**Background**

Hotels, clinics and office lobbies want a greeter that visitors notice and understand at once. They ask for a humanoid interactive service robot: a life-size figure on a wheeled base that drives up to people, shows a face, talks, takes input on a chest tablet, gestures with its arms and leads the way. It is built to order, 15 a year, by a small robot workshop with two fitters.

**Goals**

- Height between 1.4 and 1.8 m.
- Drive at 0.7 m/s over flat floors, 6 mm sills and 1:20 ramps, and stay put there when power is cut. Staff can still push a dead robot away.
- See people, shoes and stairs in time to stop.
- Run 4 hours at 100 W from 24 V.
- Lift 1 kg in each hand, and reach at least 450 mm from the shoulder.
- Arms stay up when power is cut, yet a straight arm gives way to a pull of 60 N across it at the hand.

**Constraints**

- At most 650 mm deep, 800 mm wide with the arms hanging, and 55 kg.
- Stay upright when a visitor pushes the tablet backward with 100 N. Bear a 200 N kick at the front, 60 mm above the floor.
- Carry the customers' 13-inch tablet, 320 x 246 x 10 mm, on its VESA 75 threads.
- Where arm parts close on each other, hard surfaces keep the 25 mm finger gap of ISO 13854.
- An emergency stop within standing reach cuts all drives.
- Electronics and battery can be changed without taking the figure apart.
- Dry indoor use.
- Built cost at most EUR 14,000. No single tool may cost more than EUR 2,000.

The designer's answer:

**What the brief loads**

Three cases shape the robot. The tablet's middle sits 1,209 mm up, so a 100 N push there tips the robot with 100 N x 1.21 m = 121 N m. A kilogram in the grip hangs 473 mm from the shoulder and asks 4.6 N m before the arm's own weight is counted. And 15 robots a year under a EUR 2,000 tool limit rule out injection moulds for a body this size.

I add up the pieces to about 49 kg, with the centre of mass 60 mm ahead of the leg posts and 468 mm up. The specification carries 43 kg. Both are estimates until a robot is weighed.

**Standing up to a push**

A driven axle in the middle with castors at both ends turns neatly. But with a castor 200 mm ahead and another 200 mm behind, the foot of a 1:20 ramp leaves the drive wheels hanging 5 mm off the floor unless they are sprung. I put two driven wheels 180 mm ahead of the posts and two castors behind. Four rigid wheels then nearly share the floor without suspension.

The castors touch down 163 mm behind the posts when trailing. They restore 481 N x 0.223 m = 107 N m, less than the 121 needed. So two anti-tip rollers stand 230 mm behind the posts, 3 mm off the floor. Once the robot has rocked onto them, they restore about 129 N m. A second pair in the nose, 7 mm clear, catches a forward tip. The 3.4 kg battery lies in the nose as a counterweight.

**Wheels that hold and let go**

On a 1:20 ramp each wheel needs 481 N x 0.05 x 0.1 m / 2 = 1.2 N m. The 200 mm hub motors give 4 N m rated, and their spring-applied brakes hold 4 N m each without power. Hub motors need no gearbox or chain inside a base already full of battery and electronics. A pull knob between the heels opens both brakes by cable, so staff can push a dead robot.

**A skeleton hidden in the legs**

A single central column would be simple, but it would show in the gap between the boots. Two 40 x 40 aluminium profiles run up inside the legs instead. They are held at the 4 mm steel bottom plate and again at the 6 mm aluminium deck, 159 mm higher. The tablet push then loads each post's foot with about 320 N sideways. An 8 mm hip plate joins the posts and carries one spine, and a 6 mm chest plate on the spine holds shoulders and neck. These four plates are laser-cut and tapped, which needs no tooling beyond simple jigs.

**Arms that yield but do not drop**

One servo type serves shoulder pitch, shoulder roll and elbow: 7.5 N m rated, with self-locking worm gearing and a clutch that slips at 15 N m. The worm holds the arm when power goes; the clutch lets a visitor pull it away.

- Pitch needs about 8.2 N m with the arm level, so the servo alone fails. A 24-to-40-tooth belt raises it to 12.5 N m, of which I count on 12. At the clutch's slip the belt pulls 15 N m / 19.1 mm = 785 N, against 970 N for the teeth in mesh.
- Roll needs about 7.1 N m at 60 degrees, against 7.5.
- The elbow needs about 4.1 N m, against 7.5.
- The wrist carries the load 15 mm off its axis, 0.15 N m against 2. The neck turns about a vertical axis and lifts nothing.

The pitch shaft is 20 mm C45 steel in two 6804 bearings, hollow for the arm's lead. The small pulley runs on its own stub and needle bearing, so the servo's horn carries torque and no belt pull. Wrists and neck share one unit: a small servo turning an 8 mm shaft in two 608 bearings.

The upper arm is a 35 mm square tube forked round a servo at each end. The elbow's servo is itself the hinge, with a 3 mm aluminium cheek on either side as the forearm's bones.

**Fingers and soft covers**

A hard upper-arm shell would close on the torso and on the forearm. I use a soft chloroprene sleeve on a narrow core, and a soft lip completes the forearm's rim. A shroud that moves with the arm fills the slot in the shoulder cap above the arm, so no finger can enter there. Under a raised arm the slot stays open.

**A body without injection moulds**

Large shells are thermoformed in ABS, about 3 mm thick. Their tools are simple one-sided shapes, with a plug for the bumper, chosen with the tool limit in mind. The process asks for draft: 1.5 degrees on the figure, 2.5 on the deep base. It also asks that boots, shins, pelvis, torso and head be parted into front and rear halves. Small bonded tabs keep those seams flush.

Small or intricate pieces such as hands, knees, drums and sensor mounts are laser-sintered in PA12. That needs no tool, but its price follows volume, so it loses for the torso and base. Shoulder housings, forks and bearing blocks are milled because bearings and servos need true seats. The rubber pieces are press-moulded.

**Seeing the floor**

A lidar looks out of a 47 mm slot across the nose. The slot's liner hangs from the deck, not from the bumper, so the scan stays still when the bumper moves. Two depth sensors under its ceiling see shoes and stairs 500 mm ahead of the tyres; a stop from 0.7 m/s takes 255 mm. Four cliff sensors watch the floor at the corners. The bumper trips after 1.5 mm of its 3.5 mm travel.

**Leads and the stop circuit**

Computer, wheel driver, converter and power board ride in a rear drawer that unplugs itself as it slides out, so no lead in the base needs slack. Servo power and the stop circuit climb the left leg, data and the tablet's 12 V supply the right. Each arm's lead passes through the hollow shoulder shaft, then loops round the roll axis and the elbow. The stop button, high on the back, opens two relays in series that cut wheels and servos but leave the computer running.

**Building and servicing it**

Base chassis, battery and deck come first, then posts, base shell, knees, thighs and hips. Each arm is built on its shoulder shaft at the bench and bolted to the chest plate. Torso, pelvis and head close round the harness. Drawer, bumper and slot liner go in last and come out first.

**Check against the brief**

The changes called for below are not yet in the model that follows, and all of them hold up its release.

- Height: met, about 1,600 mm.
- Depth and width: met, 590 and 710 mm. The longer nose has 60 mm to grow into.
- Mass: 43 to 49 kg by estimate; to be weighed, then ballasted to 54.
- Speed: met, 400 degrees a second on a 100 mm radius gives 0.7 m/s.
- Sills and ramps: to be tested. The front rollers clear a 6 mm sill by 1 mm and a 1:20 ramp's foot by 0.3 mm; the rear pair touches and rolls.
- Holding on the ramp, and pushing when dead: met, 4 N m of brake against 1.2, with a hand release.
- Stopping in time: to be tested.
- Running time: met, 24 V x 20 Ah / 100 W = 4.8 hours when new. The battery must be replaced once it holds less than 84 percent of that.
- Payload: by estimate the rated torque suffices in pitch and elbow. In roll it isn't shown, with only about 5 percent in hand: the arm must be weighed, and the forearm lightened or the roll servo made stronger if it asks more. Holding the load is to be tested, since the hands have no moving fingers. The grip is open at the fingertips, so each hand needs a strap to keep the load in.
- Reach: met, 507 mm to the fingertips.
- Arms without power: met, shoulders and elbows are held by the worms, and their clutches, even when reset as below, bear the load: 11.7 N m against 8.2 in pitch, 10 against 7.1 in roll and 4.1 in the elbow. Only the wrists may turn.
- Yielding: missed with a loaded level arm, with an arm raised sideways, and against the joints' stops. A hanging arm gives way at 32 N in roll and 52 to 53 N in elbow and pitch, but lifting a level arm with 1 kg in its hand takes (15 + 4.1) N m / 0.29 m = 66 N, where the elbow slips first. Pulling back a straight arm that is raised 60 degrees sideways takes 25 N m / 0.24 m = 104 N, since the elbow meets its stop and only pitch can slip. The clutches must slip at 10 N m in roll and elbow and at 7 in pitch: (10 + 4.1) N m / 0.29 m = 49 N, and 7 N m x 40 / 24 = 11.7 N m, which still lifts the arm, / 0.24 m = 49 N. At the shoulder's own stops no clutch helps: may the buyer's 60 N leave that out?
- 100 N on the tablet: to be tested. The 129 N m rests on 49 kg; at 43 kg with the same centre it would be 113, and a robot that cannot roll back would tip. Ballast low in the base, about the same centre fore and aft, must bring it to 54 kg: 129 N m x 54 / 49 = 142 N m.
- 200 N kick: to be tested.
- Tablet: met, on its VESA 75 threads.
- Finger gap: missed at the elbow, where hard parts close to less than 25 mm, and in the shoulder cap's slot under a raised arm, where the roll servo closes on the fork. The soft lips fold round a finger. The elbow must stop while hard parts are still 25 mm apart, at an angle to be worked out, and a soft gaiter, ribbed so that no finger can push it in, must close the slot. Whether it folds small enough when the arm hangs is to be tried.
- Emergency stop: met, 1,272 mm up, though a visitor in front must reach round to the back. A second button, in series, must go on the front.
- Service: met for the battery and the base's electronics, though the bumper's and liner's screws are reached from under the bottom plate, which lies 30 mm off the floor, so a stand that raises the robot must be added. Missed for the chest board: the torso's rear cover sits inside the rims of the head's and the pelvis's, so all three must come off. The torso's rear needs a hatch over the board.
- Cost: not costed. Plates without dies, sintering, simple forming tools and one shared arm servo serve it. Before release the robot must be priced against EUR 14,000, and each tool, the base shell's first, against EUR 2,000.
- Dry indoor use: met, the steel plates are zinc-plated, the aluminium is anodised or painted, and dry rooms ask for no seals.

The weak directions are sideways and forward. Sideways and a little backward, with the castors turned inward, 481 N x 0.21 m / 1.282 m = 79 N at shoulder height tips the robot. Forward, 45 N rocks it 3 degrees onto the nose rollers, and about 86 N tips it. The first comes from keeping the wheels within the shoulders' width; the nose rollers limit the second. Neither will do among visitors: the rear rollers must move outward behind the castors, and the nose must grow forward with its rollers, which already stand close behind the bumper. How far is to be worked out with the ramps and the cliff sensors' view.

design.py (build123d, millimetres) builds the pieces and their assembly, and ends with product, the parts list, where each made piece names the folder of its shop programs. Its other words: bodies: what moves as one, the first standing still; joins: how the copies of a body hold; joints: a tree, each at 0 in the pose drawn; stops: copies that meet at the end of a range; couples: gears, screws, belts and cables; rolls: how it runs on the floor; springs: their two ends; cables: drawn only; order: each copy with the way it comes from, and how far; show: about six seconds of the product at work; along: threaded on before the wire is fixed; bends: pressed aside as the other moves; yearly: how many are made in a year; spec: the ratings, loads, sizes and flows of such a product; drives: what moves each axis; tools: tool points with their payload. Part 1 of 6:

FILE: design.py
"""Humanoid reception robot on a wheeled base. Millimetres; x forward, y to its left, z up, origin on the floor between the leg posts."""

import math
from functools import cache

from build123d import *


RIGHT, LEFT = -1, 1
SIDES = (RIGHT, LEFT)
FRONT, REAR = 1, -1
WALL = 3  # thermoformed shells
THIN = 2.5  # sintered shells
DRAFT = 1.5  # degrees, on thermoformed shells
BOND, FREE_BOND = 0.15, 0.35  # glue line, and that of a broad face on the free side of a formed wall
SEAM_TAB = (24, 12, 2.5)  # bonded inside one formed half and lapping under the other, by turns
SEAM, BASE_SEAM = 0.3, 1  # between small covers, and between the base's large ones
TRIM = BOND / 2  # a formed half ends so far short of its seam; boots, shins, pelvis and torso are parted at their sides

# ISO metric screws: clearance hole, core hole, pitch; head diameter, head height and key; heat-set inserts
CLEAR = {3: 3.4, 4: 4.5, 5: 5.5, 6: 6.6, 8: 9}
CORE = {3: 2.5, 4: 3.3, 5: 4.2, 6: 5, 8: 6.8}
PITCH = {3: 0.5, 4: 0.7, 5: 0.8, 6: 1, 8: 1.25}
CAP_HEAD, BUTTON_HEAD, SUNK_HEAD = "ISO4762", "ISO7380", "ISO10642"
HEADS = {CAP_HEAD: {3: (5.5, 3, 2.5), 4: (7, 4, 3), 5: (8.5, 5, 4), 6: (10, 6, 5), 8: (13, 8, 6)},
         BUTTON_HEAD: {3: (5.7, 1.65, 2), 4: (7.6, 2.2, 2.5), 5: (9.5, 2.75, 3), 6: (10.5, 3.3, 4)},
         SUNK_HEAD: {3: (6.72, 1.86, 2), 5: (11.2, 3.1, 3), 6: (13.44, 3.72, 4)}}
INSERT_L = {3: 4, 4: 6}
WASHER, SLOT_WASHER = (18, 6.4, 1.6), (10, 5.3, 1)  # ISO 7093 M6 and ISO 7089 M5: outside, bore, thickness
BOARD_STANDOFF, COMPUTER_STANDOFF = (4.2, 3, 10), (7.1, 4, 8)  # self-clinching: outside, thread, length
PANEL_THREAD, PANEL_HOLE, PANEL_NUT = 16, 16.2, (18, 3)  # M16 x 1
CLIP_BORE, CLIP_BAND, CLIP_REACH = 4, 1.2, 9.5  # a 4 mm nylon P-clip
HARNESS_CLIP, SENSOR_CLIP = (12, 14), (3, 9.5)  # nylon P-clips: bore, and from the lead to the screw
AXLE_SCREW, GUIDE_SCREW = (6, 12, 5, 9.5, 10, 4.5, 3), (5, 6, 4, 8, 9, 4, 2.5)  # shoulder screws: shoulder and its length, thread and its length, head, its height, key
SEAT_OVER, PIN_TIGHT, CUP_TIGHT = 0.006, 0.02, 0.03  # a bearing's seat is so much over size; a pin's hole, and a drawn cup's (R6), so much under
SEAT = 0.15  # a flat head stands so far off a curved shell
PILLAR_THREAD, AXLE_THREAD, RING_THREAD, HOUSING_THREAD, PITCH_THREAD, UNIT_THREADS = 14, 15, 9.5, 12, 10.5, {3: 6.5, 4: 8.5}  # depths of blind threads

# Base shell
BASE_X, BASE_SIZE, BASE_CORNER, BASE_EDGE = 83, 520, 40, 12
BASE_DRAFT = 2.5  # degrees: its deep walls come off a raised tool
SKIRT_Z, REAR_DECK_Z, FRONT_DECK_Z, NOSE_Z = 28, 196, 268, 230
RAMP_X, CREST_X, BROW_X = 0, 80, 275
SLOT_X, SLOT_R = 278, 25  # the scanner's slot
SLOT_Z = REAR_DECK_Z - SLOT_R
LINER_T, LINER_W, LINER_X, LINER_CORNER = 1.5, 500, 333, 31
BUMPER_X, BUMPER_TOP, BUMPER_EDGE, RIDGE_X = 197, 159, 5, SLOT_X - 22  # the bumper is parted from the shell behind the wheels
BUMPER_TRAVEL, BUMPER_TRIP = 3.5, 1.5  # it gives way so far, and trips its switches after so much
AXLE_GAP_X, AXLE_GAP_Z = 163, 117
WELL_X, WELL_R, WELL_START, WELL_WALL_START, WELL_WALL_Z, WELL_CORNER = 167, 97, -6, 4, 194, 10.5  # each foot's well is a wall and a floor, bonded under the shell
LEG_HOLE, LEAD_HOLE = (126, 50, 7), (32, 102, 7)  # round the post with its brackets, and across that for the leads
HATCH_W, HATCH_TOP = 200, 114

# Wheels
AXLE_X, WHEEL_R, WHEEL_Y, TYRE_W, RIM_R, SPOKES = 180, 100, 281, 37, 62, 14
AXLE_D, AXLE_FLATS, AXLE_BORE = 16, 14, 10.5

# Chassis
PLATE_X, PLATE_SIZE, PLATE_T, PLATE_Z = BASE_X - 1, (504, 500, 33), 4, 30
FLOOR_Z = PLATE_Z + PLATE_T
DECK_X, DECK_SIZE, DECK_T = 42, (400, 480, 30), 6
DECK_TOP = REAR_DECK_Z - WALL - SEAM
PILLAR_D, PILLAR_L = 20, DECK_TOP - DECK_T - FLOOR_Z
AXLE_BLOCK_Y, AXLE_BLOCK, AXLE_CAP_T = 220, (60, 40, 72.5), 10
CASTOR_X, CASTOR_Y, CASTOR_H, CASTOR_R, CASTOR_TRAIL, CASTOR_WELL = -140, 166, 70, 25, 23, 100  # a 50 mm plate castor, as far back as the shell allows
CASTOR_ARCH = (76, 53)  # the castors' wheels swing out through the rear skirt: width and top
BRIDGE_BACK, BRIDGE_REACH, BRIDGE_W, BRIDGE_T, BRIDGE_FOOT = 31, 51, 64, 5, 40  # from the castor's axis
# Anti-tip rollers: x, y of the arm, and how far they stand clear of the floor. The front pair passes a 6 mm sill and the foot of a 1:20 ramp, and lands after 3 degrees of pitch.
# On the rear pair the robot's weight restores 129 N m, where 100 N on the tablet asks 122
FRONT_ROLLER, REAR_ROLLER, ROLLER_D, ROLLER_W = (314, 174, 7), (-230, 91, 3), 35, 11
ROLLER_BAR, ROLLER_END, FRONT_ARM_SCREWS, REAR_ARM_SCREWS = 16, 8, (-16, -44), (75, 164, 250)  # square bar; its screws, from the roller's axle
RUNNER_X, RUNNER_Y, RUNNER_PITCH, RUNNER_BACK, RUNNER_PLAY, RUNNER_WASHER = 315, 148, 70, 83, 0.7, (15, 5.3, 1.6)  # at its front screw; the play lets the bumper give at one corner alone
SPRING_Z, SPRING_D, SPRING_WIRE, SPRING_COILS, SPRING_FREE, SPRING_L, SPRING_CUPS = 24, 10, 0.8, 9, 36, 28, (3, 8)  # 4.1 N each as fitted; cups in the runner and in the seat
FLAG_L, FORK_SWITCH, FORK_SLOT, FORK_PITCH = 10, (7, 13.4, 13), 5, 19  # a slotted optical switch, and the runner's flag that breaks its beam
BATTERY_X, BATTERY, BATTERY_STRAP_PITCH = 271, (110, 200, 100), 56
BATTERY_STRAP_W, BATTERY_STRAP_T, BATTERY_STRAP_FOOT = 25, 2, 18
BATTERY_SPAN, BATTERY_PAD_T, BATTERY_PAD_GAP = BATTERY[1] + 1, 3, 2  # the foam is squeezed by a third
TRAY_SPAN, TRAY_T, TRAY_H = BATTERY[0] + 1, 1.5, 15  # the battery's tray: between its lips, sheet, height
BATTERY_Z = FLOOR_Z + TRAY_T
POWER_BOARD_X, POWER_BOARD, BOARD_T = 25, (160, 100), 1.6
POWER_SOCKETS = {"battery": (0, -39), "charge": (56, -39), "wheels": (-62, 39), "servos": (-38, 39), "status": (-16, 40), "reset": (-3, 40), "stop": (12, 40), "logic": (36, 39), "switch": (58, 39)}
COMPUTER, WHEEL_DRIVER, CONVERTER, CLIFF_SENSOR = (134, 110, 38), (116, 86, 32), (74, 40, 24), (40, 16, 12)  # over their flanges
CLIFF_FRONT, CLIFF_REAR = (306, 231, 75, 10), (-118, 233, 180, 35)  # x, y, heading and height; they see the floor beside the nose, and 37 behind the trailing castors
CLIFF_TILT, CLIFF_NOTCH = 50, (-128, 200)  # the rear pair looks out through the plate's cut corners
DEPTH_SENSOR, DEPTH_X, DEPTH_Y, DEPTH_Z, DEPTH_TILT = (40, 14, 8), 303, 150, 186, 20  # under the slot's ceiling, above the lidar's beam; they see the floor from 355 ahead of the tyres
PANEL_X, PANEL_W, PANEL_H, PANEL_T, DRAWER_END = -171, HATCH_W - 4, 78, 2, 187  # the drawer and its rear panel
DOCK, DOCK_WAYS, DOCK_NOSE, DOCK_PIN = (150, 20, 30), 16, (96, 8, 14), (5, 15, 56)  # each half of the drawer's connector; the plug's nose; its guide pins: diameter, length, y
RELEASE_X, RELEASE_L, RELEASE_KNOB, RELEASE_PULL = -140, 40, 24, 15  # the brakes' hand release, between the heels
GUIDE_L, GUIDE_H, GUIDE_LIP, GUIDE_FOOT, GUIDE_FOOT_T, GUIDE_PLAY, GUIDE_LEAD, GUIDE_X = 30, 16, 12, 16, 6, 0.4, 4, 42
FAN_Z, FAN_SIZE, FAN_T, FAN_PITCH = 43, 60, 15, 50  # a 60 mm fan
LIDAR_X, LIDAR_W, LIDAR_LEAD_ANGLE = 295, 38, 20  # its lead leaves through the liner's round end, so far above level
LINER_GROMMET, LINER_GRIP = (8, 6, 10), 1.9  # a nylon snap bushing: hole, bore, flange; its grip on the curved sheet

# Frame: 40 x 40 profile with slot 8
PROFILE, SLOT_W, SLOT_LIP, SLOT_DEPTH = 40, 8, 4.5, 12.2
HIP_Z, HIP_T = 858, 8
GROMMET = (25, 22, 29)  # a nylon snap bushing: hole, bore, flange
LEAD_Y, DECK_LEAD_Y = 36, 39  # the leads run up each leg so far inside its post, through bores that pass their plugs
BRACKET_T, BRACKET_FOOT, BRACKET_H, BRACKET_SCREW_Z = 4, 38, 52, 36
SOCKET, SOCKET_WALL = PROFILE + 0.3, 3.85  # sintered sockets on the posts

# Legs. Rows are (z, back, front, half width, fullness of the back, of the front) and, where needed, (y of the middle, dip of the front)
LEG_Y, FOOT_Y, LEG_SEAM_X = 134, 130, 10
SOLE_T, SOLE_R, HEEL_X, HEEL_R, SOLE_NOSE_X = 4, 93, -91, 46, 165
BOOT_Z, BOOT_TOP = REAR_DECK_Z + SOLE_T, 472
BOOT = [(188, 101, 186, 93, 4.2, 4.8), (270, 96, 154, 93, 4.2, 4.8), (360, 90, 115, 93, 4.2, 4.8), (420, 86, 70, 93, 4.2, 4.5), (442, 84, 54, 92, 4.2, 4), (457, 77, 45, 85, 4, 3.6),
        (466, 62, 39, 68, 3.6, 3.3), (472, 52, 35, 55, 3.2, 3), (482, 46, 32, 46, 3, 3), (494, 45, 31, 44, 3, 3)]
TOE_X = 142
TOE = [(BOOT_Z, 114, 114, 88, 2.2, 2.2), (232, 114, 114, 88, 2.2, 2.2), (262, 105, 105, 81, 2.2, 2.2), (285, 82, 82, 63, 2.2, 2.2), (298, 52, 52, 40, 2.1, 2.1), (304, 14, 14, 12, 2, 2)]
STRAP_X, STRAP_W, STRAP_T, STRAP_Z, TOE_LAP = 144, 36, 4, 216, 14
CRESCENT_W, CRESCENT_Z = 112, (326, 358, 366)  # its lowest point, the middle of its top edge, its tips
ANKLE_X, ANKLE_Z, ANKLE_D = 46, 254, 23
PAD_W, PAD_Z, PAD_T, PAD_CROWN = 80, (343, 400), (3, 1.2), 280  # a swelling inside each boot: width, its foot and its top, how far it stands out there, its radius
BOOT_FRAME_H, BOOT_FRAME_FRONT, BOOT_FRAME_GAP, BOOT_FRAME_FOOT, BOOT_LIFT = 22, 60, 43, 3, 70
SHIN = [(325, 112, 115, 104, 2.5, 2.6, 7), (400, 102, 104, 96, 2.9, 2.6, 5), (445, 97, 96, 91, 3.4, 2.6, 4), (478, 91, 90, 84, 2.6, 2.5, 2), (520, 86, 82, 77, 2.3, 2.5, 0), (560, 81, 74, 71, 2.3, 2.5, 0),
        (634, 72, 58, 60, 2.4, 2.5, 0)]
SHIN_Z, SHIN_HEM_Z, SHIN_PEAK, SHIN_DIP_Z = 342, 403, (46, 620), 578
SHIN_RISER = {FRONT: (-54, -79), REAR: (-30, -52)}  # inside the leg the hem climbs onto the boot
KNEE_Z, KNEE_R, KNEE_W, KNEE_EDGE, KNEE_GROOVES = 636, 50, 104, 14, (27, 35)
COLLAR_Z, COLLAR_H, KNEE_SCREW_Z, KNEE_TOP = 560, 22, 548, 690
KNEE_LUG_X, KNEE_LUG_Y, KNEE_LUG_T = 22, 56, 6
THIGH = [(660, 81, 81, 72, 3.1, 3.1, 0), (800, 73, 70, 65, 3.1, 3.1, 4), (945, 65, 58, 58, 3, 3, 8)]
THIGH_Z, THIGH_RIM_Z, THIGH_EAR_Z, THIGH_TOP = 668, 831, 892, 934
THIGH_SCREW_Z = 780

# Pelvis and torso. The torso's rows are measured from the shoulder axis along its leaning seam
PELVIS_X, PELVIS_Z, PELVIS_TOP = -6, 843, 977
PELVIS = [(825, 62, 66, 158, 3.4, 3.4), (836, 66, 72, 160, 3.4, 3.4), (846, 80, 90, 165, 3.2, 3.2), (862, 97, 109, 176, 3, 3.1), (890, 106, 116, 187, 2.9, 2.9), (925, 108, 115, 194, 2.8, 2.8),
          (950, 105, 109, 192, 2.8, 2.8), (966, 97, 98, 182, 2.7, 2.9), (977, 85, 83, 169, 2.5, 3), (986, 81, 78, 165, 2.5, 3), (998, 80, 77, 164, 2.5, 3)]
SHOULDER_X, SHOULDER_Z, SHOULDER_Y = -52, 1282, 207
TORSO_LEAN, TORSO_Z, TORSO_TOP = 8, -326, 120
TORSO = [(-338, 75, 76, 162, 2.5, 3.1, 0, 0), (-275, 72, 78, 160, 2.5, 3, 0, 0), (-215, 77, 86, 156, 2.6, 2.9, 0, 6), (-160, 90, 98, 173, 2.8, 3, 0, 20), (-110, 96, 105, 189, 2.9, 3, 0, 36),
         (-84, 98, 108, 195, 2.9, 3.1, 0, 42), (-68, 99, 119, 199, 2.8, 3.1, 0, 42), (-45, 98, 115, 210, 3.2, 2.6, 0, 34), (-20, 96, 103, 221, 3.1, 2.7, 0, 20), (0, 93, 94, 227, 3.1, 3, 0, 10),
         (20, 87, 86, 228, 3, 3.1, 0, 4), (42, 77, 77, 220, 2.9, 2.9, 0, 0), (60, 64, 68, 204, 2.3, 2.3, 0, 0), (80, 50, 58, 141, 2, 2, 0, 0), (98, 39, 55, 78, 2, 2, 0, 0),
         (108, 34, 57, 53, 2, 2, 0, 0), (118, 31, 60, 46, 2, 2, 0, 0), (132, 30, 61, 45, 2, 2, 0, 0)]
TABLET_X, TABLET_Z, TABLET_LEAN = 152, -73, 24  # the middle of its glass, from the shoulder axis
TABLET_W, TABLET_H, TABLET_T, TABLET_CORNER, SCREEN_W, SCREEN_H = 320, 246, 10, 12, 265, 197
VESA, CRADLE_T, CRADLE_Y = 75, 4, 56  # VESA 75

# Chest, from the shoulder axis
CHEST_X, CHEST_T, CHEST_Y, SPINE_TOP = 38, 6, 203, -27
SPINE_X, SPINE_BACK = CHEST_X - PROFILE / 2, CHEST_X - PROFILE
NECK_Z = 56
SPEAKER_X, SPEAKER_Z, SPEAKER_CUT, SPEAKER_PITCH = 106, -124, 48, 42  # a 52 mm loudspeaker
CHEST_BOARD, CHEST_BOARD_X, CHEST_BOARD_Z = (100, 70), -12, -95
CHEST_SOCKETS = {"right arm": (33, 22), "right pitch": (15.5, 22), "neck": (0, 22), "left pitch": (-15.5, 22), "left arm": (-33, 22), "supply": (-32, -27), "link": (13.25, -28), "speaker": (33.5, -28)}
STOP_X, STOP_Z, STOP_PANEL, STOP_HOLE, STOP_WELL = -70, -10, 3, 22.3, 44  # a 22 mm stop button
TABLET_LEAD_Z = -74

# Shoulder drive, along its axis from the robot's middle
BELT_PITCH, BELT_TEETH, BELT_W, BELT_Y, BELT_CENTRES = 5, 75, 25, 142.5, 106.74  # AT5; eleven teeth in mesh bear 970 N, and the servo's peak pulls 785
BIG_TEETH, SMALL_TEETH, PULLEY_W, PULLEY_HUB = 40, 24, 30, 8
PULLEY_PILOT, PULLEY_WEB, NEEDLE_BEARING, NEEDLE_SEAT = 1.5, 3.5, (16, 22, 16), 8.5  # the small pulley's recess on the horn; HK1616: bore, outside, width; from the pulley's face
PITCH_SERVO_X, PITCH_WEB, PITCH_EAR_T, PITCH_EAR_W, PITCH_EAR_GAP, STUB_L, BELT_TAKE_UP = 8, 6, 12, 44, 1, 34, 6
SHAFT_D, SHAFT_BORE, SHAFT_END, SHAFT_SHOULDER, SHAFT_RELIEF = 20, 9, 124, 23.5, 0.02
FLANGE_D, FLANGE_T, FLANGE_PITCH, SPIGOT_D, SPIGOT_H = 44, 5, 24, 16, 2
KEY_W, KEY_L, KEY_DEPTH, KEY_Y = 6, 20, 3.5, 152  # DIN 6885 A
CLIP_T, CLIP_GROOVE, CLIP_SLOT = 1.2, 19, 1.3  # DIN 471
SHOULDER_BEARING = (20, 32, 7, 23.8)  # 6804: bore, outside, width, inner ring
HOUSING_Y, HOUSING_L, HOUSING_R, HOUSING_LIP, HOUSING_BORE = 167.5, 40, 26, 3, 28
RING_Y = HOUSING_Y + HOUSING_L
END_PLAY = 0.1
PITCH_RANGE, ROLL_RANGE, ELBOW_RANGE, WRIST_RANGE, NECK_RANGE, OVERRUN = (-30, 110), (0, 60), (0, 110), (-90, 90), (-45, 45), 5
STOP_PIN_R, STOP_PIN_D, STOP_PIN_L, BUFFER_D, BUFFER_L = 38, 6, 20, 9, 9
CABLE_BUSH = (10, 8, 7.5, 15, 1)  # outside, bore, length, flange, its thickness
FORK_Y, FORK_T, FORK_R, EAR_T, EAR_W, FORK_LEAD = 217.5, 10, 45, 4, 28, (9, 10)  # the lead's slot: width, and how far it rises
ROLL_STOP_W, ROLL_STOP_T, ROLL_STOP_H, ROLL_STOP_Z, ROLL_STOP_GAP = 14, 10, 14.5, -10, 0.2  # a lug between the fork's ears; the gap to the servo's flank at full roll

# Servos
SERVO_NOSE, SERVO_TAIL, SERVO_W, SERVO_T, SERVO_ROWS, SERVO_GAUGE = 15, 50, 30, 37, (35, 44), 24
MOTOR_D, MOTOR_L = 28, 36  # the brushless motor stands on the gearbox's tail
HORN_D, HORN_T, HORN_SPAN, HORN_PCD = 24, 5, 48, 16
SMALL_SERVO, SMALL_NOSE, SMALL_EARS, SMALL_EAR_T, SPLINE_D = (40.4, 20, 36.7), 10.1, (-34.85, 14.65), 2.5, 5.9  # the standard servo case, 25 teeth

# Wrist and neck unit, from the block's face; the output points to -z
UNIT_BEARING = (8, 22, 7, 12.5)  # 608
UNIT_HALF, UNIT_TAIL, UNIT_NOSE, UNIT_H, UNIT_SEAT, UNIT_LIP, TOWER_H = 15, 38, 19, 26, 24, 18, 52
UNIT_SCREW_Z = (7, 19)
UNIT_PLATE_R, UNIT_PLATE_T, UNIT_LUG_R = 45, 3, 39
UNIT_FLANGE_D, UNIT_FLANGE_T, UNIT_FLANGE_Z, UNIT_PCD, UNIT_NECK_D, UNIT_SHAFT_TOP = 40, 8, -23, 30, 12, 35
UNIT_PIN_D, UNIT_PIN_L, UNIT_PIN_Z, UNIT_FLAT, SET_SCREW_Z = 5, 30, -31, 3.5, 31

# Head, from the neck's axis at the height of its lower rim. The nape stays 5 clear of the leaning neck from stop to stop
HEAD_Z = 1392
HEAD = [(-16, 56, 66, 56, 2.1, 2.4), (-7, 57, 72, 59, 2.1, 2.4), (0, 63, 86, 70, 2.1, 2.6), (14, 72, 100, 88, 2.1, 2.8), (40, 88, 105, 106, 2.2, 3), (88, 109, 102, 118, 2.5, 3.1), (145, 118, 87, 117, 2.8, 3.2),
        (172, 119, 70, 109, 3, 3.2), (190, 106, 51, 90, 2.9, 2.9), (200, 74, 32, 60, 2.6, 2.5), (204, 30, 14, 24, 2.3, 2.3)]
FACE_X, SILL_Z, SILL_SLOPE = 63, 62, 28
VISOR_Z, VISOR_W, VISOR_H, VISOR_T, VISOR_R, VISOR_RIM, PANE_T = 116, 204, 100, 7, 14, 3, 2
CAMERA_Z, CAMERA_D, LENS_D = 171, 10, 6
DISPLAY, DISPLAY_WINDOW = (165, 92, 6), (156, 86, 6)  # a 7-inch panel
CARRIER_X, HEAD_DECK_Z, MIC_D = 36, 44, 9.7
HEAD_FOOT_Z = SHOULDER_Z + NECK_Z - UNIT_FLANGE_Z - HEAD_Z

# Arms
ROLL_Y = 258
ARM_OUT = {RIGHT: 5, LEFT: 8}
CAP_R, CAP_FLANGE_R, CAP_FLANGE_T, CAP_Y, CAP_SLOT = 50.5, 58, 6, 213, 44
CAP_SLOT_Z = -3  # the slot reaches up so far that the arm lifts sideways
SHROUD_R, SHROUD_T, SHROUD_TOP, SHROUD_CLEAR = 46.5, 2, 9, 20.2  # it runs down to the heads of the link's screws
RING_R, RING_T = 61, 4
UPPER_ARM, DRUM_R, DRUM_W, ELBOW_W = 183, 37, 42, 62
UPPER_SHELL, SADDLE_Z = (-39.5, 37, -145.5, 41), -48  # z and radius at the top, then at the bottom
# The upper arm's shell is a soft sleeve on a narrow core, so that nothing hard comes within 25 of the torso
SLEEVE_ROOF, CORE_W, CORE_Z, ARM_LEAD_W = 2, 40, (-100, -62), 5
FORE_SHELL = (-37.5, 38, -186, 54)
ELBOW_GAP, LIP_LAP, LIP_LAP_T = 25, 5, 1.5
ELBOW_RELIEF = 53  # the lips' tips are cut back so that the elbow closes
LINK, LINK_WALL, LINK_TOP, LINK_FORK, LINK_CORNER, LINK_SCREW_Z = 35, 2.5, -29, 28, 6.5, -92
LINK_GAP, SHELL_BOSS = SERVO_W + 0.1, 8  # the forks are milled to the servos
CHEEK_T, CHEEK_W = 3, 28
ELBOW_STOP_T, ELBOW_STOP_W, ELBOW_TONGUE_W, ELBOW_LUG_W = 6, 12, 8, 8  # a bar on the elbow's servo, with a tongue at each end that runs between two lugs of a cheek
WRIST_Z, DOME_Z, HAND_Z = FORE_SHELL[2], -210, -218
HAND = [(-106, 30, 30, 22, 3.4, 3.4), (-100, 39, 39, 27, 3.6, 3.6), (-85, 45, 45, 31, 4, 4), (-50, 48, 48, 34, 4.4, 4.4), (-12, 48, 48, 33, 4.4, 4.4), (-3, 45, 45, 30, 4.2, 4.2), (2, 40, 40, 25, 4, 4)]
GRIP_Y, GRIP_Z, THUMB_ROOT, THUMB_TIP = (-19, 15), -36, (-50, -56), (22, -104)
HAND_NECK_D, FOOT_T = 40, 10


# ---------------------------------------------------------------- Features

def block(x0, x1, y0, y1, z0, z1):
    """A box between two values on each axis."""
    return Solid.make_box(abs(x1 - x0), abs(y1 - y0), abs(z1 - z0), Plane((min(x0, x1), min(y0, y1), min(z0, z1))))


def both(value):
    return -value, value


def grid(xs, ys, zs=0):
    """Every point with one of these values on each axis."""
    xs, ys, zs = (v if isinstance(v, tuple) else (v,) for v in (xs, ys, zs))
    return [(x, y, z) for y in ys for x in xs for z in zs]


def circle_of(radius, count, start=0, z=0):
    return [(radius * math.cos(math.radians(start + 360 * i / count)), radius * math.sin(math.radians(start + 360 * i / count)), z) for i in range(count)]


def facing(way, points):
    """Places whose z points that way: where a screw's head, or a hole's mouth, looks."""
    return [Plane(p, z_dir=way).location for p in points]


def within(frames, places):
    return [f * p for f in frames for p in places]


def raised(places, by):
    return [p * Pos(0, 0, by) for p in places]


def flipped(places):
    return [p * Rot(180, 0, 0) for p in places]


def holes(places, d, depth):
    with Locations(*places):
        Cylinder(d / 2, depth, align=(Align.CENTER, Align.CENTER, Align.MAX), mode=Mode.SUBTRACT)


def rods(places, d, length):
    with Locations(*places):
        Cylinder(d / 2, length, align=(Align.CENTER, Align.CENTER, Align.MAX))


def tapped(places, m, depth):
    """Blind threads, drilled three pitches deeper."""
    holes(places, m, depth)
    holes(places, CORE[m], depth + 3 * PITCH[m])


def insert_holes(places, m, lead=0):
    """Seats for heat-set inserts, with room below for the screw's tip."""
    holes(raised(places, lead), m + 1, lead + INSERT_L[m] + 3)


def countersinks(places, m, depth):
    d = HEADS[SUNK_HEAD][m][0]
    holes(places, CLEAR[m], depth)
    with Locations(*places):
        Cone(CLEAR[m] / 2, d / 2, (d - CLEAR[m]) / 2, align=(Align.CENTER, Align.CENTER, Align.MAX), mode=Mode.SUBTRACT)


def turned(points, mode=Mode.ADD):
    """Revolves an outline of (radius, z) about z."""
    with BuildSketch(Plane.XZ) as outline:
        Polygon(*points, align=None)
    revolve(outline.sketch, Axis.Z, mode=mode)


def rounded(plane, corners):
    """A sketch through corners (u, v) or (u, v, radius)."""
    with BuildSketch(plane) as shape:
        Polygon(*[c[:2] for c in corners], align=None)
        for u, v, radius in [c for c in corners if len(c) == 3]:
            fillet(shape.vertices().sort_by_distance((u, v))[0], radius)
    return shape.sketch


def bent(path, thickness, width):
    """A strip along y whose one face runs through the (x, z) of path, the metal on its left; square bends, of a radius of one thickness inside."""
    ways = [(Vector(b) - Vector(a)).normalized() for a, b in zip(path, path[1:])]
    lefts = [Vector(-w.Y, w.X) * thickness for w in ways]
    near, far = [path[0]], [tuple(Vector(path[0]) + lefts[0])[:2]]
    for i, point in enumerate(path[1:-1]):
        inward = ways[i].cross(ways[i + 1]).Z > 0
        near.append((*point, thickness * (2 if inward else 1)))
        far.append((*tuple(Vector(point) + lefts[i] + lefts[i + 1])[:2], thickness * (1 if inward else 2)))
    ends = [path[-1], tuple(Vector(path[-1]) + lefts[-1])[:2]]
    extrude(rounded(Plane.XZ, near + ends + far[::-1]), amount=width / 2, both=True)


# ---------------------------------------------------------------- Sculpted bodies

def even(rows, count):
    """Rows at even steps, on curves that pass through the given ones and never overshoot them."""
    rows = [(*r, 0, 0)[:8] for r in rows]
    steps = [math.hypot(b[0] - a[0], 0.6 * max(abs(v - u) for u, v in zip(a[1:4], b[1:4]))) for a, b in zip(rows, rows[1:])]
    rates = [[(v - u) / h for u, v in zip(a, b)] for a, b, h in zip(rows, rows[1:], steps)]
    slopes = [rates[0], *([2 * p * q / (p + q) if p * q > 0 else 0 for p, q in zip(a, b)] for a, b in zip(rates, rates[1:])), rates[-1]]
    out = []
    for i in range(count):
        s, k = i * sum(steps) / (count - 1), 0
        while k < len(steps) - 1 and s > steps[k]:
            s, k = s - steps[k], k + 1
        t, h = s / steps[k], steps[k]
        out.append([(1 + 2 * t) * (1 - t) ** 2 * a + t * (1 - t) ** 2 * h * p + t * t * (3 - 2 * t) * b + t * t * (t - 1) * h * q for a, b, p, q in zip(rows[k], rows[k + 1], slopes[k], slopes[k + 1])])
    return out


def spot(row, angle, draft):
    """The point of a row's outline in that direction, in degrees from the front."""
    z, back, front, half, n_back, n_front, y, dip = row
    c, s = math.cos(math.radians(angle)), math.sin(math.radians(angle))
    depth, n = (front, n_front) if c > 0 else (back, n_back)
    k = (abs(c) ** n + abs(s) ** n) ** (-1 / n)
    return Vector(depth * c * k, y + (half - depth * abs(c) * k * math.tan(math.radians(draft))) * s * k, z - dip * max(c * k, 0) ** 2)


def outward(below, row, above, angle, draft):
    return (spot(row, angle + 0.1, draft) - spot(row, angle - 0.1, draft)).cross(spot(above, angle, draft) - spot(below, angle, draft)).normalized()


def skin(rows, wall=0, side=0, count=16, crown=False, draft=DRAFT, skirt=12):
    """A smooth solid along z through rows, less a wall. side 1 or -1: only the front or the back, run on past the seam by skirt. crown: the top is closed."""
    rows, wires = even(rows, count), []
    angles = [a - 90 * side for a in range(0, 181, 9)] if side else range(180, 540, 10)
    for i, row in enumerate(rows):
        below, above, points = rows[max(i - 1, 0)], rows[min(i + 1, count - 1)], []
        fall = crown * (i / (count - 1)) ** 2 * math.tan(math.radians(draft))  # the crown's own draft
        for a in angles:
            p = spot(row, a, draft) - outward(below, row, above, a, draft) * wall
            z = row[0] - wall * (crown and i > 0) if i in (0, count - 1) else p.Z
            x = 0 if side and a % 180 == 90 else p.X
            points.append(Vector(x, p.Y, z - side * x * fall))
        if side:
            start, end = (Vector(side, side * s * math.tan(math.radians(draft)), -fall) for s in (1, -1))
            arc = Edge.make_spline(points, [start * (points[1] - points[0]).length, end * -(points[-1] - points[-2]).length], parameters=list(range(len(points))), scale=False)
            past = [points[-1], points[-1] - end * (skirt + wall), points[0] - start * (skirt + wall), points[0]]
            wires.append(Wire([arc, *Wire.make_polygon(past, close=False).edges()]))
        else:
            wires.append(Wire([Edge.make_spline(points, periodic=True, parameters=list(range(len(points) + 1)))]))
    return Solid.make_loft(wires)


def on_skin(rows, z, angles):
    """Places on a skin at about that height, each looking out of it."""
    rows = even(rows, 120)
    i = min(range(len(rows)), key=lambda k: abs(rows[k][0] - z))
    return [Plane(spot(rows[i], a, DRAFT), z_dir=outward(*rows[i - 1:i + 2], a, DRAFT)).location for a in angles]


def half_shell(form, side, z0, z1, half_width=300):
    """A thermoformed half, trimmed at its seam and its open ends."""
    keep = block(TRIM * side, 300 * side, -half_width, half_width, z0, z1)
    return (form(side, 0) & keep).solid() - form(side, WALL)


def make_seam_tab():
    """Its back, at z = 0, follows the draft of both halves, and its ends lead them on."""
    length, width, t = SEAM_TAB
    half = [(length / 2 - 3, -(length / 2 - 3) * math.tan(math.radians(2 * DRAFT))), (length / 2, 0.9 - t), (length / 2, -t)]
    with BuildPart() as tab:
        extrude(rounded(Plane.XZ, [(0, 0), *half, *[(-x, z) for x, z in half[::-1]]]), amount=width / 2, both=True)
    return tab.part


def seam_tabs(rows, heights):
    """Inside both side seams of a skin; x runs across the seam."""
    return [Plane((p * Pos(0, 0, -WALL - BOND)).position, x_dir=FORE, z_dir=(0, *tuple(Plane(p).z_dir)[1:])).location for z in heights for p in on_skin(rows, z, both(90))]


@cache
def boot_form(side, wall):
    return skin(BOOT, wall, side, 36)


@cache
def toe_form(wall):
    return skin(TOE, wall, 0, 20, crown=True, draft=0).moved(Pos(TOE_X - LEG_SEAM_X, 0, 0))


@cache
def shin_form(side, wall):
    return skin(SHIN, wall, side, 24)


@cache
def pelvis_form(side, wall):
    return skin(PELVIS, wall, side, 30)


@cache
def torso_form(side, wall):
    return skin(TORSO, wall, side, 64)


@cache
def head_form(side, wall):
    """The front has a flat for the visor, over a sloping sill."""
    form = skin(HEAD, wall, side, 36, crown=True)
    if side < 0:
        return form
    slope = math.radians(SILL_SLOPE)
    x, z = FACE_X - wall, SILL_Z - wall * (1 / math.cos(slope) - math.tan(slope))
    with BuildPart() as face:
        add(form)
        with BuildSketch(Plane.XZ) as notch:
            Polygon((x, z), (x + 80, z - 80 * math.tan(slope)), (x + 80, 250), (x, 250), align=None)
            fillet(notch.vertices().group_by(Axis.X)[0].sort_by(Axis.Y)[0], 4 + wall)
        extrude(amount=150, both=True, mode=Mode.SUBTRACT)
    return face.part.solid()


def base_plan(wall, top):
    """The base's drafted walls, from below the skirt."""
    grow = 12 * math.tan(math.radians(BASE_DRAFT)) - wall
    with BuildPart() as plan:
        with BuildSketch(Plane.XY.offset(SKIRT_Z - 12)):
            with Locations((BASE_X, 0)):
                RectangleRounded(BASE_SIZE + 2 * grow, BASE_SIZE + 2 * grow, BASE_CORNER + grow)
        extrude(amount=top - SKIRT_Z + 12, taper=BASE_DRAFT)
    return plan.part


def top_edges(form):
    """The edges between a form's top and its walls."""
    tops = [f for f in form.faces() if f.normal_at().Z > 0.3]
    return [e for f in tops for e in f.edges() if sum(e in g.edges() for g in tops) == 1]


def base_side(wall):
    """Rear deck, ramp, front deck and nose, seen from the side."""
    front = BASE_X + BASE_SIZE / 2
    with BuildSketch(Plane.XZ) as side_view:
        add(rounded(Plane.XY, [(-220, -20), (front + 20, -20), (front + 20, NOSE_Z - 11), (BROW_X, FRONT_DECK_Z, 60), (CREST_X, FRONT_DECK_Z, 18), (RAMP_X, REAR_DECK_Z, 14), (-220, REAR_DECK_Z)]))
        if wall:
            offset(amount=-wall, kind=Kind.INTERSECTION)
    return side_view.sketch


@cache
def base_form(wall):
    with BuildPart() as form:
        add(base_plan(wall, FRONT_DECK_Z + 10))
        extrude(base_side(wall), amount=BASE_SIZE, both=True, mode=Mode.INTERSECT)
        fillet(top_edges(form.part), BASE_EDGE - wall)
    return form.part


@cache
def bumper_form(wall):
    """The front below the slot; its top curves up into the slot's round end."""
    radius, top = SLOT_R + BASE_SEAM + wall, BUMPER_TOP - wall
    ridge = SLOT_X - math.sqrt(radius**2 - (SLOT_Z - top) ** 2)
    with BuildPart() as form:
        add(base_plan(wall, SLOT_Z))
        with BuildSketch(Plane.XZ) as side_view:
            with BuildLine():
                Polyline((ridge, top), (BUMPER_X - 14 - wall, top), (BUMPER_X - 14 - wall, 0), (400, 0), (400, SLOT_Z - radius), (SLOT_X, SLOT_Z - radius))
                RadiusArc((SLOT_X, SLOT_Z - radius), (ridge, top), radius)
            make_face()
            fillet(side_view.vertices().sort_by_distance((ridge, top))[0], 2 * BUMPER_EDGE - wall)
        extrude(amount=BASE_SIZE, both=True, mode=Mode.INTERSECT)
        fillet(top_edges(form.part), BUMPER_EDGE - 0.75 * wall)
    return form.part


# ---------------------------------------------------------------- Base

UP, DOWN, FORE, AFT, PORT, STARBOARD = (0, 0, 1), (0, 0, -1), (1, 0, 0), (-1, 0, 0), (0, 1, 0), (0, -1, 0)
PILLARS = facing(UP, [*grid(-66, both(118)), *grid(-66, both(225)), *grid(178, both(130))])
POSTS = [Pos(0, s * LEG_Y) for s in SIDES]
AXLE_BLOCKS = [Pos(AXLE_X, s * AXLE_BLOCK_Y) for s in SIDES]
AXLE_HOLES = facing(UP, grid(both(15), both(11)))
CASTORS = [Pos(CASTOR_X, s * CASTOR_Y) for s in SIDES]
CASTOR_HOLES = facing(UP, grid(both(24), both(24)))
BRIDGE_HOLES = facing(UP, grid(BRIDGE_REACH + BRIDGE_T + 19, both(20)))
FRONT_ARMS, REAR_ARMS = ([Pos(x, s * y) for s in SIDES] for x, y, _ in (FRONT_ROLLER, REAR_ROLLER))
FRONT_ARM_HOLES, REAR_ARM_HOLES = (facing(UP, grid(xs, 0)) for xs in (FRONT_ARM_SCREWS, REAR_ARM_SCREWS))
ARM_HOLES = within(FRONT_ARMS, FRONT_ARM_HOLES) + within(REAR_ARMS, REAR_ARM_HOLES)
BATTERY_STRAPS = [Pos(BATTERY_X + x, 0) * Rot(0, 0, 90) for x in both(BATTERY_STRAP_PITCH / 2)]
BATTERY_STRAP_HOLES = facing(UP, grid(both(BATTERY_SPAN / 2 + BATTERY_STRAP_T + 11), 0))
POWER_BOARD_AT = Pos(POWER_BOARD_X, 0) * Rot(0, 0, 90)
COMPUTER_AT, WHEEL_DRIVER_AT, LOGIC_SUPPLY_AT = Pos(-86, 0) * Rot(0, 0, 90), Pos(121, -26) * Rot(0, 0, 90), Pos(121, 60)
DOCK_PLUG_AT, DOCK_SOCKET_AT = (Pos(DRAWER_END + x, 0) * Rot(0, 0, -90) for x in both(DOCK[1] / 2))
CLIFF_MOUNTS, REAR_CLIFF_MOUNTS = ([Pos(x, s * y) * Rot(0, 0, s * heading - 90) for s in SIDES] for x, y, heading, _ in (CLIFF_FRONT, CLIFF_REAR))
CLIFF_SEAT, REAR_CLIFF_SEAT = (Pos(0, 0, rise) * Rot(CLIFF_TILT, 0, 0) for *_, rise in (CLIFF_FRONT, CLIFF_REAR))
CLIFF_MOUNT_HOLES = facing(UP, grid(both(12), -24))
GUIDES = [Pos(x, s * PANEL_W / 2) * Rot(0, 0, 90 - 90 * s) for x in (PANEL_X + PANEL_T + GUIDE_L / 2, GUIDE_X) for s in SIDES]
GUIDE_HOLES, GUIDE_INSERT = facing(UP, grid(both(8), GUIDE_FOOT - 5.5)), (-GUIDE_LIP / 2, GUIDE_H - 5)
DRAWER_HOLES = facing(AFT, grid(PANEL_X, both(PANEL_W / 2 + GUIDE_INSERT[0]), GUIDE_INSERT[1]))
FAN_HOLES = facing(UP, grid(both(FAN_PITCH / 2), both(FAN_PITCH / 2)))
FAN_AT, SWITCH_AT, RESET_AT, CHARGE_AT, *SONARS = (Plane((0, y, z), x_dir=PORT, z_dir=AFT).location for y, z in ((0, FAN_Z), (-78, 30), (-48, 30), (78, 30), (-78, 60), (78, 60)))
RUNNERS, RUNNER_HOLES = [Pos(RUNNER_X, s * RUNNER_Y) for s in SIDES], facing(DOWN, grid((0, -RUNNER_PITCH), 0))
SPRING_AT = facing(FORE, [(SPRING_CUPS[0] - RUNNER_BACK - SPRING_L, 0, SPRING_Z)])[0]
SPRING_SEATS, SPRING_SEAT_HOLES = within(RUNNERS, [Pos(SPRING_AT.position.X, 0)]), facing(UP, grid(2, both(15.5)))
FORK_SWITCHES, FORK_SWITCH_HOLES = within(RUNNERS, [Pos(-RUNNER_BACK - FLAG_L - BUMPER_TRIP, 0)]), facing(UP, grid(0, both(FORK_PITCH / 2)))
LIDAR_HOLES = facing(UP, grid(both(12), both(12)))
LINER_HOLES, LINER_PROUD = within([Pos(LIDAR_X - SLOT_X, 0, SLOT_R)], LIDAR_HOLES), 0.4  # the countersunk heads stand so far over the thin sheet
LINER_AT = Pos(SLOT_X, 0, SLOT_Z)
LINER_LEADS = [Pos(0, y) * Rot(0, LIDAR_LEAD_ANGLE - 90, 0) * Pos(0, 0, SLOT_R) for y in (-DEPTH_Y, 0, DEPTH_Y)]
DECK_UNDER = DECK_TOP - DECK_T
LINER_BRACKETS, LINER_BRACKET_HOLES, LINER_BRACKET_T = [Pos(231, s * 180, DECK_UNDER) for s in SIDES], facing(DOWN, grid(0, both(9))), 4
DRIVER_WAYS, DRIVER_WAY = facing(UP, [(p.position.X, p.position.Y, BUMPER_TOP) for p in within(LINER_BRACKETS, LINER_BRACKET_HOLES)]), 10  # up through the bumper's top, to the liner's screws
DEPTH_MOUNTS, DEPTH_HOLES = [Pos(DEPTH_X, s * DEPTH_Y, DEPTH_Z) for s in SIDES], facing(UP, grid(both(15), 0))
DEPTH_SEAT = Rot(0, DEPTH_TILT, 0) * Plane.YZ.location
LEAD_WAYS, DECK_LEAD_WAYS = (facing(UP, grid(0, both(LEG_Y - y))) for y in (LEAD_Y, DECK_LEAD_Y))
HARNESS_CLIPS, SENSOR_CLIPS = ([Plane((x, s * y, DECK_UNDER), x_dir=(0, s, 0), z_dir=DOWN).location for s in SIDES for x in xs] for xs, y in (((126,), 68), ((110, -30), 190)))
DECK_CLIP_HOLES = within(HARNESS_CLIPS, [Pos(HARNESS_CLIP[1], 0)]) + within(SENSOR_CLIPS, [Pos(SENSOR_CLIP[1], 0)])
RELEASE_AT = Pos(RELEASE_X, 0, DECK_TOP)
HEEL_HOLES, TOE_HOLES = (facing(UP, grid(x, both(52))) for x in (-58, 110))
SOLE_HOLES = HEEL_HOLES + TOE_HOLES
FEET = [Pos(0, s * FOOT_Y) for s in SIDES]
BRACKETS = [Rot(0, 0, a) * Pos(PROFILE / 2, 0) for a in (0, 180)]
BRACKET_HOLES = facing(UP, grid(24, both(10)))


def board_holes(size):
    return facing(UP, grid(both(size[0] / 2 - 5), both(size[1] / 2 - 5)))


def flange_holes(size):
    """Two screws hold a narrow unit down by its flanges, four a wide one."""
    return facing(UP, grid(both(size[0] / 2 - 6), both(size[1] / 2 - 12) if size[1] > 60 else 0))


POWER_BOARD_FEET = within([POWER_BOARD_AT], board_holes(POWER_BOARD))
UNIT_FEET = [at * hole for at, size in ((COMPUTER_AT, COMPUTER), (WHEEL_DRIVER_AT, WHEEL_DRIVER), (LOGIC_SUPPLY_AT, CONVERTER), (DOCK_PLUG_AT, DOCK)) for hole in flange_holes(size)]
BATTERY_FEET, CLIFF_HOLES = within(BATTERY_STRAPS, BATTERY_STRAP_HOLES), flange_holes(CLIFF_SENSOR)
DOCK_FEET, CLIFF_FEET = within([DOCK_SOCKET_AT], flange_holes(DOCK)), within(CLIFF_MOUNTS + REAR_CLIFF_MOUNTS, CLIFF_MOUNT_HOLES)
PLATE_THREADS = {3: within(FORK_SWITCHES, FORK_SWITCH_HOLES), 4: BATTERY_FEET + DOCK_FEET + CLIFF_FEET + within(GUIDES, GUIDE_HOLES) + within(SPRING_SEATS, SPRING_SEAT_HOLES),
                 5: within(CASTORS, BRIDGE_HOLES)}
DECK_THREADS = {4: [Pos(0, 0, DECK_T - DECK_TOP) * p for p in DECK_CLIP_HOLES + within(LINER_BRACKETS, LINER_BRACKET_HOLES)],
                5: raised(within(FEET, SOLE_HOLES) + within(within(POSTS, BRACKETS), BRACKET_HOLES), DECK_T)}


def make_bottom_plate():
    with BuildPart() as plate:
        with BuildSketch():
            with Locations((PLATE_X, 0)):
                RectangleRounded(*PLATE_SIZE)
            with Locations(*CASTORS):
                Circle(CASTOR_WELL / 2, mode=Mode.SUBTRACT)
            with Locations(*grid(CLIFF_NOTCH[0] - 40, both(CLIFF_NOTCH[1] + 40))):
                Rectangle(80, 80, mode=Mode.SUBTRACT)
            with Locations(*within(CLIFF_MOUNTS, [Pos(0, 22) * Rot(0, 0, 90)])):
                SlotOverall(40, 16, mode=Mode.SUBTRACT)
            with Locations(*grid(FRONT_ROLLER[0] + 10, both(FRONT_ROLLER[1] + (ROLLER_BAR + AXLE_SCREW[1]) / 2))):
                RectangleRounded(ROLLER_D + 24, AXLE_SCREW[1] + 2, 3, mode=Mode.SUBTRACT)
            # The slots' ends are the bumper's stops
            with Locations(*within(within(RUNNERS, [Pos(-BUMPER_TRAVEL / 2, 0)]), [Pos(p.position) for p in RUNNER_HOLES])):
                SlotOverall(GUIDE_SCREW[0] + BUMPER_TRAVEL, GUIDE_SCREW[0] + 2 * RUNNER_PLAY, mode=Mode.SUBTRACT)
            # Windows let out the drawer's heat and the fan's air, and let a driver up to the liner's screws
            for at, size in ((COMPUTER_AT, (92, 84)), (POWER_BOARD_AT, (124, 76)), *((Pos(p), (100, 62)) for p in grid(70, both(196))),
                             *((Pos(p.position.X, p.position.Y), (22, 32)) for p in LINER_BRACKETS)):
                with Locations(at):
                    RectangleRounded(*size, 10, mode=Mode.SUBTRACT)
        extrude(amount=PLATE_T)
        for places, d in ((POSTS, CLEAR[8]), (PILLARS + within(AXLE_BLOCKS, AXLE_HOLES), CLEAR[6]), *((places, m) for m, places in PLATE_THREADS.items())):
            holes(raised(places, PLATE_T), d, PLATE_T)
        countersinks(raised(ARM_HOLES, PLATE_T), 5, PLATE_T)
    return plate.part


def make_deck_plate():
    with BuildPart() as plate:
        with BuildSketch():
            with Locations((DECK_X, 0)):
                RectangleRounded(*DECK_SIZE)
            with Locations(*POSTS):
                Rectangle(PROFILE + 0.5, PROFILE + 0.5, mode=Mode.SUBTRACT)
            for places, size in ((grid(-80, 0), (80, 116)), (grid(128, 0), (188, 116)), (grid(-114, both(172)), (56, 84)), (grid(172, both(194)), (84, 62)), (grid(108, both(130)), (80, 70))):
                with Locations(*places):
                    RectangleRounded(*size, 12, mode=Mode.SUBTRACT)
        extrude(amount=DECK_T)
        countersinks(raised(PILLARS, DECK_T), 6, DECK_T)
        holes(raised(DECK_LEAD_WAYS, DECK_T), GROMMET[0], DECK_T)
        holes([Pos(RELEASE_X, 0, DECK_T)], PANEL_HOLE, DECK_T)
        for m, places in DECK_THREADS.items():
            holes(places, m, DECK_T)
    return plate.part

def make_pillar():
    with BuildPart() as pillar:
        Cylinder(PILLAR_D / 2, PILLAR_L, align=(Align.CENTER, Align.CENTER, Align.MIN))
        chamfer(pillar.edges().filter_by(GeomType.CIRCLE), 0.5)
        tapped(facing(DOWN, [(0, 0, 0)]) + facing(UP, [(0, 0, PILLAR_L)]), 6, PILLAR_THREAD)
    return pillar.part


def roller_axle(roller, side=LEFT):
    """On an arm's side; the arm hangs from z = 0."""
    return facing((0, side, 0), [(0, side * ROLLER_BAR / 2, roller[2] + ROLLER_D / 2 - PLATE_Z)])


def arm_ends(screws):
    return min(0, *screws) - ROLLER_END, max(0, *screws) + ROLLER_END


def roller_arm(roller, screws):
    """Lies under the bottom plate. It is tapped right through, and serves either side."""
    with BuildPart() as arm:
        add(block(*arm_ends(screws), *both(ROLLER_BAR / 2), -ROLLER_BAR, 0))
        holes(facing(UP, grid(screws, 0)) + roller_axle(roller), 5, ROLLER_BAR)
    return arm.part


def make_front_roller_arm():
    return roller_arm(FRONT_ROLLER, FRONT_ARM_SCREWS)


def make_rear_roller_arm():
    return roller_arm(REAR_ROLLER, REAR_ARM_SCREWS)


AXLE_SEAT_Z = WHEEL_R - AXLE_FLATS / 2 - FLOOR_Z


def make_axle_block():
    length, width, height = AXLE_BLOCK
    with BuildPart() as seat:
        Box(length, width, height, align=(Align.CENTER, Align.CENTER, Align.MIN))
        add(block(*both(AXLE_D / 2 + 0.05), *both(width), AXLE_SEAT_Z, height), mode=Mode.SUBTRACT)
        tapped(raised(AXLE_HOLES, height) + [h * Rot(180, 0, 0) for h in AXLE_HOLES], 6, AXLE_THREAD)
    return seat.part


def make_axle_cap():
    with BuildPart() as cap:
        with BuildSketch():
            RectangleRounded(*AXLE_BLOCK[:2], 4)
        extrude(amount=AXLE_CAP_T)
        holes(raised(AXLE_HOLES, AXLE_CAP_T), CLEAR[6], AXLE_CAP_T)
    return cap.part


def hat(span, height, foot, thickness):
    """The underside of a strip that bridges a span."""
    return [(-span / 2 - thickness - foot, 0), (-span / 2, 0), (-span / 2, height), (span / 2, height), (span / 2, 0), (span / 2 + thickness + foot, 0)]


BRIDGE = [(-BRIDGE_BACK, CASTOR_H - FLOOR_Z), (BRIDGE_REACH, CASTOR_H - FLOOR_Z), (BRIDGE_REACH, 0), (BRIDGE_REACH + BRIDGE_T + BRIDGE_FOOT, 0)]
BATTERY_STRAP = hat(BATTERY_SPAN, BATTERY[2] + BATTERY_PAD_GAP, BATTERY_STRAP_FOOT, BATTERY_STRAP_T)
TRAY_HALF, TRAY_W = TRAY_SPAN / 2 + TRAY_T, BATTERY_SPAN + 2 * (BATTERY_STRAP_T + BATTERY_STRAP_FOOT)
TRAY = [(-TRAY_HALF, TRAY_H), (-TRAY_HALF, 0), (TRAY_HALF, 0), (TRAY_HALF, TRAY_H)]
DRAWER = [(PANEL_X, PANEL_H), (PANEL_X, 0), (DRAWER_END, 0)]
BRACKET = [(0, BRACKET_H), (0, 0), (BRACKET_FOOT, 0)]


def make_castor_bridge():
    """Reaches back over the castor's well. The castor unscrews from below."""
    with BuildPart() as bridge:
        bent(BRIDGE, BRIDGE_T, BRIDGE_W)
        holes(raised(BRIDGE_HOLES, BRIDGE_T), CLEAR[5], BRIDGE_T)
        holes(raised(CASTOR_HOLES, CASTOR_H - FLOOR_Z + BRIDGE_T), 6, BRIDGE_T)
    return bridge.part


def make_battery_tray():
    """Its lips hold the battery fore and aft; the straps stand on its ends, and their screws pass through it."""
    with BuildPart() as tray:
        bent(TRAY, TRAY_T, TRAY_W)
        holes(within([Pos(-BATTERY_X, 0, TRAY_T)], BATTERY_FEET), CLEAR[4], TRAY_T)
    return tray.part


def make_battery_strap():
    with BuildPart() as strap:
        bent(BATTERY_STRAP, BATTERY_STRAP_T, BATTERY_STRAP_W)
        holes(raised(BATTERY_STRAP_HOLES, BATTERY_STRAP_T), CLEAR[4], BATTERY_STRAP_T)
    return strap.part


def make_service_drawer():
    """Carries all of the base's electronics with their fuses. Two screws in its panel hold it; it unplugs itself as it is pulled out through the hatch."""
    face = [Pos(PANEL_X, 0, 0)]
    with BuildPart() as panel:
        bent(DRAWER, PANEL_T, PANEL_W)
        for places, part in ((POWER_BOARD_FEET, BOARD_STANDOFF), (UNIT_FEET, COMPUTER_STANDOFF)):
            holes(raised(places, PANEL_T), part[0], PANEL_T)
        holes(DRAWER_HOLES + within(face, within([FAN_AT], FAN_HOLES)), CLEAR[4], PANEL_T)
        holes(within(face, [RESET_AT, CHARGE_AT, *SONARS]), PANEL_HOLE, PANEL_T)  # 16 mm button, GX16 socket, M16 sensors
        with BuildSketch(Plane(face[0] * SWITCH_AT)):
            Rectangle(19.2, 13)  # rocker switch 21 x 15
        with BuildSketch(Plane(face[0] * FAN_AT)):
            for row in range(-3, 4):
                with Locations((0, 7 * row)):
                    SlotOverall(2 * math.sqrt(27**2 - (7 * row) ** 2), 4.5)
        extrude(amount=-PANEL_T, mode=Mode.SUBTRACT)
    return panel.part


def make_drawer_guide():
    """The drawer's edge, at y = 0, slides under its lip. The rear pair take the drawer's screws."""
    gap, half = PANEL_T + GUIDE_PLAY, GUIDE_L / 2
    with BuildPart() as guide:
        extrude(rounded(Plane.YZ, [(-GUIDE_LIP, gap), (GUIDE_PLAY, gap), (GUIDE_PLAY, 0), (GUIDE_FOOT, 0), (GUIDE_FOOT, GUIDE_FOOT_T), (5, GUIDE_FOOT_T), (5, GUIDE_H), (-GUIDE_LIP, GUIDE_H)]), amount=half, both=True)
        for s in SIDES:
            inner, end = (block(s * x, s * (x + 1), -GUIDE_LIP - 1, GUIDE_PLAY + by, -1, gap + by).faces().sort_by(Axis.X)[-(s < 0)] for x, by in ((half - 2 * GUIDE_LEAD, 0), (half, GUIDE_LEAD)))
            loft([inner, end], mode=Mode.SUBTRACT)
        holes(raised(GUIDE_HOLES, GUIDE_FOOT_T), CLEAR[4], GUIDE_FOOT_T)
        insert_holes([Plane((s * half, *GUIDE_INSERT), z_dir=(s, 0, 0)).location for s in SIDES], 4)
    return guide.part


def cliff_mount(seat, nose):
    """A wedge under each of the sensor's flanges; the beam leaves between them toward +y."""
    length, width, _ = CLIFF_SENSOR
    low, high = (tuple((seat * Pos(0, y, 0)).position)[1:] for y in both(width / 2))
    with BuildPart() as mount:
        extrude(rounded(Plane.YZ, [(-30, 0), (nose, 0), (nose, low[1] - 3), (12, high[1] - 6), high, low, (low[0], 3), (-30, 3)]), amount=length / 2, both=True)
        add(block(*both(8), low[0] + 1, 12, 0, high[1]), mode=Mode.SUBTRACT)
        insert_holes(within([seat], CLIFF_HOLES), 4)
        holes(raised(CLIFF_MOUNT_HOLES, 3), CLEAR[4], 3)
    return mount.part


def make_cliff_mount():
    return cliff_mount(CLIFF_SEAT, 12)


def make_rear_cliff_mount():
    """Taller, so that the beam reaches past the castor; its foot keeps out of the castor's swing."""
    return cliff_mount(REAR_CLIFF_SEAT, 5)


def make_post_bracket():
    with BuildPart() as bracket:
        bent(BRACKET, BRACKET_T, PROFILE)
        holes(raised(BRACKET_HOLES, BRACKET_T), CLEAR[5], BRACKET_T)
        holes(facing(AFT, [(0, 0, BRACKET_SCREW_Z)]), CLEAR[6], BRACKET_T)
    return bracket.part
